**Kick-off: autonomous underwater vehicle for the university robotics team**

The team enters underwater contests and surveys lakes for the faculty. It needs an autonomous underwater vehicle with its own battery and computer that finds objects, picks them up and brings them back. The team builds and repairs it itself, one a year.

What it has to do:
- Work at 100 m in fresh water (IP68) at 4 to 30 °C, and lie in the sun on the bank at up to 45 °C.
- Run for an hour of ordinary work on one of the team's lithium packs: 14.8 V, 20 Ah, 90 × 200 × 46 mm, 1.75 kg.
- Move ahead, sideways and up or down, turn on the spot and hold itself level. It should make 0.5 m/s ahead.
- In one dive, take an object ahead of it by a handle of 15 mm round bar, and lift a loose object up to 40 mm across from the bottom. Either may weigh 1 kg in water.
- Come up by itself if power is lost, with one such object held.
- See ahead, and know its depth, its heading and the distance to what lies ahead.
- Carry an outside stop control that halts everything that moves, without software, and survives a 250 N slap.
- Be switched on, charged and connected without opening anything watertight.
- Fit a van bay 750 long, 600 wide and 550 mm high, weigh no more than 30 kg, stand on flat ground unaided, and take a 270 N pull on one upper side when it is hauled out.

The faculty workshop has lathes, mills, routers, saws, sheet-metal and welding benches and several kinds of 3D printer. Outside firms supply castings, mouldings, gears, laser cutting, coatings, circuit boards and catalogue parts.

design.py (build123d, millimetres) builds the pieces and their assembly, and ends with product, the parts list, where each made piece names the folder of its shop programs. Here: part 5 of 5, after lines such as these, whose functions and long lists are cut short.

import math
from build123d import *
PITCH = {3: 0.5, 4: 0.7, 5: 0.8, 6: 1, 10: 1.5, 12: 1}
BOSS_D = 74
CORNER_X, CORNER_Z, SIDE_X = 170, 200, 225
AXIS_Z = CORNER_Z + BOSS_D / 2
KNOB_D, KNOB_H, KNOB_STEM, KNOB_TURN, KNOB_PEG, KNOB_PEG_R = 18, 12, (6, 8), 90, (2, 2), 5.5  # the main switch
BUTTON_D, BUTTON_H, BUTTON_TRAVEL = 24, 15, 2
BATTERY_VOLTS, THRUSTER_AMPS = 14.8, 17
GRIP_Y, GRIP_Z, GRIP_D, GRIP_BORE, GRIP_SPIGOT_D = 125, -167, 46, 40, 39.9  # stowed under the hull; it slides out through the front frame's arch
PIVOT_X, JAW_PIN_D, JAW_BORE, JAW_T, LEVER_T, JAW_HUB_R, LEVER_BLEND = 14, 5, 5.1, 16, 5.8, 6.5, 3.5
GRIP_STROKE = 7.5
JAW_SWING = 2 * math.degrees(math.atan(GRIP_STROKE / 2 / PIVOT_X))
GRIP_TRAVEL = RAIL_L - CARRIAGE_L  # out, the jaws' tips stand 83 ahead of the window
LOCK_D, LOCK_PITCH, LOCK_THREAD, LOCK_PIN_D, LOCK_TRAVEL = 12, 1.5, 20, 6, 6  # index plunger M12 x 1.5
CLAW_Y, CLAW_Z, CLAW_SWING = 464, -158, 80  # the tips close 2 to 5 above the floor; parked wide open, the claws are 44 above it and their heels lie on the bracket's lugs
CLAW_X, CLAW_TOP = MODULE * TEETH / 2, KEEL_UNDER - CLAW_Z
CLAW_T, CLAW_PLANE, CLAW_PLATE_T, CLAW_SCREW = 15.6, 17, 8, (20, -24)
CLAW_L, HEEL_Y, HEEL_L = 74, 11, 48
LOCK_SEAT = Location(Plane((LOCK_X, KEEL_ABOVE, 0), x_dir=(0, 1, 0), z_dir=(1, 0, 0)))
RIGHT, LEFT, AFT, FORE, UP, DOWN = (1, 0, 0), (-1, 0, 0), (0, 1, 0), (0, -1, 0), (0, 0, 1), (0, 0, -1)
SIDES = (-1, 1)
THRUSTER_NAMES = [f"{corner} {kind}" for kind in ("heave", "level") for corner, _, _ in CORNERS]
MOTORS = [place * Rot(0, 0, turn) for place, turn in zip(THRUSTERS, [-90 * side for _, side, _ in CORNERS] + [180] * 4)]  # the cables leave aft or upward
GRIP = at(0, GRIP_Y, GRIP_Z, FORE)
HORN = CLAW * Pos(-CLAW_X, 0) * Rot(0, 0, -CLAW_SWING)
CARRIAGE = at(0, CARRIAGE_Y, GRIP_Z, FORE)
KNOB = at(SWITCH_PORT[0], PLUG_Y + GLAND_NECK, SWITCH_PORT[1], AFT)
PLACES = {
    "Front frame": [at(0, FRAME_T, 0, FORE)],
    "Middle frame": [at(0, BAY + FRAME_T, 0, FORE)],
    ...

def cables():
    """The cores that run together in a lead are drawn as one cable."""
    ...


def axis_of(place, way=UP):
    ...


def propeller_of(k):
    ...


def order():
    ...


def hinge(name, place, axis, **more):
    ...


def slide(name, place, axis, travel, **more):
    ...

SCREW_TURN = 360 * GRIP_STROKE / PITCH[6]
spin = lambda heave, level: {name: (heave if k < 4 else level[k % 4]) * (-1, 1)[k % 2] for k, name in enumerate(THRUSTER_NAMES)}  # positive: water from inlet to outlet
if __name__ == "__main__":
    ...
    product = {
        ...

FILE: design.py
        "joints": [
            *[hinge(name, place, axis_of(place)) for name, place in zip(THRUSTER_NAMES, MOTORS)],
            slide("gripper slide", CARRIAGE, FORE, [0, GRIP_TRAVEL], after={"slide lock": LOCK_TRAVEL}, holds_by=["Slide lock pin-1", "Front keel-1"]),
            slide("slide lock", CARRIAGE * LOCK_SEAT, RIGHT, [0, LOCK_TRAVEL], on="gripper slide", holds_by=["Slide lock pin-1", "Slide lock-1"]),
            hinge("main gripper", GRIP, AFT, on="gripper slide", range=[0, SCREW_TURN]),
            slide("push rod", GRIP, FORE, [0, GRIP_STROKE], on="gripper slide"),
            hinge("left jaw", PLACES["Jaw"][0], DOWN, on="gripper slide", range=[0, JAW_SWING]),
            hinge("right jaw", PLACES["Jaw"][1], UP, on="gripper slide", range=[0, JAW_SWING]),
            hinge("rear gripper", HORN, AFT, range=[0, CLAW_SWING]),
            hinge("idle claw", PLACES["Idle claw"][0], AFT, range=[-CLAW_SWING, 0]),
            slide("stop button", PLACES["Stop button"][0], DOWN, [0, BUTTON_TRAVEL], holds_by=["Stop button-1", "Stop switch-1"]),
            hinge("main switch", KNOB, AFT, range=[0, KNOB_TURN], holds_by=["Main switch knob-1", "Main switch-1"]),
        ],
        "stops": [{"joint": "stop button", "at": BUTTON_TRAVEL, "between": ["Stop button-1", "Stop switch-1"]},
                  *[{"joint": "main switch", "at": end, "between": ["Main switch knob-1", "Main switch-1"]} for end in (0, KNOB_TURN)],
                  *[{"joint": "gripper slide", "at": end, "between": ["Gripper carriage-1", frame]} for end, frame in ((0, "Middle frame-1"), (GRIP_TRAVEL, "Front frame-1"))],
                  *[{"joint": joint, "at": 0, "between": [jaw, "Claw bracket-1"]} for joint, jaw in (("rear gripper", "Driven claw-1"), ("idle claw", "Idle claw-1"))],
                  {"joint": "push rod", "at": GRIP_STROKE, "between": ["Push rod-1", "Gripper nose-1"]}],
        "couples": [
            {"follows": "push rod", "drive": "main gripper", "ratio": PITCH[6] / 360, "between": ["Push rod-1", "Lead screw-1"]},
            {"follows": "idle claw", "drive": "rear gripper", "ratio": -1, "between": ["Idle claw-1", "Driven claw-1"]},
        ],
        "loops": [{"type": "slot", "between": [jaw, "push rod"], "at": [0, GRIP_Y + GRIP_STROKE / 2, AXIS_Z + GRIP_Z], "axis": list(UP), "along": [-side * PIVOT_X, GRIP_STROKE / 2, 0]}
                  for jaw, side in zip(("left jaw", "right jaw"), SIDES)],
        "drives": [
            *[{"joint": name, "by": [f"Thruster motor-{k + 1}", propeller_of(k)], "rated": 0.33, "peak": 0.5, "speed": 21000} for k, name in enumerate(THRUSTER_NAMES)],
            {"joint": "main gripper", "by": ["Gearbox-1", "Gear motor shaft-1"], "rated": 0.2, "peak": 0.42, "speed": 1320},  # the peak is that of the driver's 1.3 A
            {"joint": "rear gripper", "by": ["Servo-1", "Servo horn-1"], "rated": 1.1, "peak": 3.4, "speed": 300},
        ],
        "tools": [{"on": "Jaw-2", "at": [0, GRIP_Y - 56, AXIS_Z + GRIP_Z], "payload_kg": 1},
                  {"on": "Driven claw-1", "at": [round(v, 2) for v in (PLACES["Driven claw"][0] * Pos(-CLAW_X, 8 - CLAW_L, CLAW_T / 2)).position], "payload_kg": 1}],
        "cables": cables(),
        "order": order(),
        "show": [
            {"move": {"slide lock": LOCK_TRAVEL}, "seconds": 0.3},  # before the dive, a hand draws the gripper out
            {"move": {"gripper slide": GRIP_TRAVEL}, "seconds": 0.8},
            {"move": {"slide lock": 0}, "seconds": 0.2},
            {"move": {**spin(1440, (-900, 900, 900, -900)), "main gripper": SCREW_TURN}, "seconds": 2.1, "steady": True},  # dives to its work with open jaws
            {"move": {**spin(1980, (-1260, 1260, 540, -540)), "main gripper": 0}, "seconds": 2.1, "steady": True},  # grips, and turns its stern over the next object
            {"move": {**spin(1080, (-1260, 1260, 540, -540)), "rear gripper": CLAW_SWING}, "seconds": 1},  # picks it up and rises
        ],
        "spec": {
            "grams": 25000,
            "size": [2 * SIDE_X + BOSS_D, None, None],
            "volts": BATTERY_VOLTS,
            "ip": 68,
            "depth_m": 100,
            "run_hours": 1,
            "loads": [{"on": "Tube-1", "newtons": 270, "way": list(UP)}, {"on": "Stop button-1", "newtons": 250, "way": list(DOWN)}],  # lifted by one top tube; a slap on the button
        },
    }
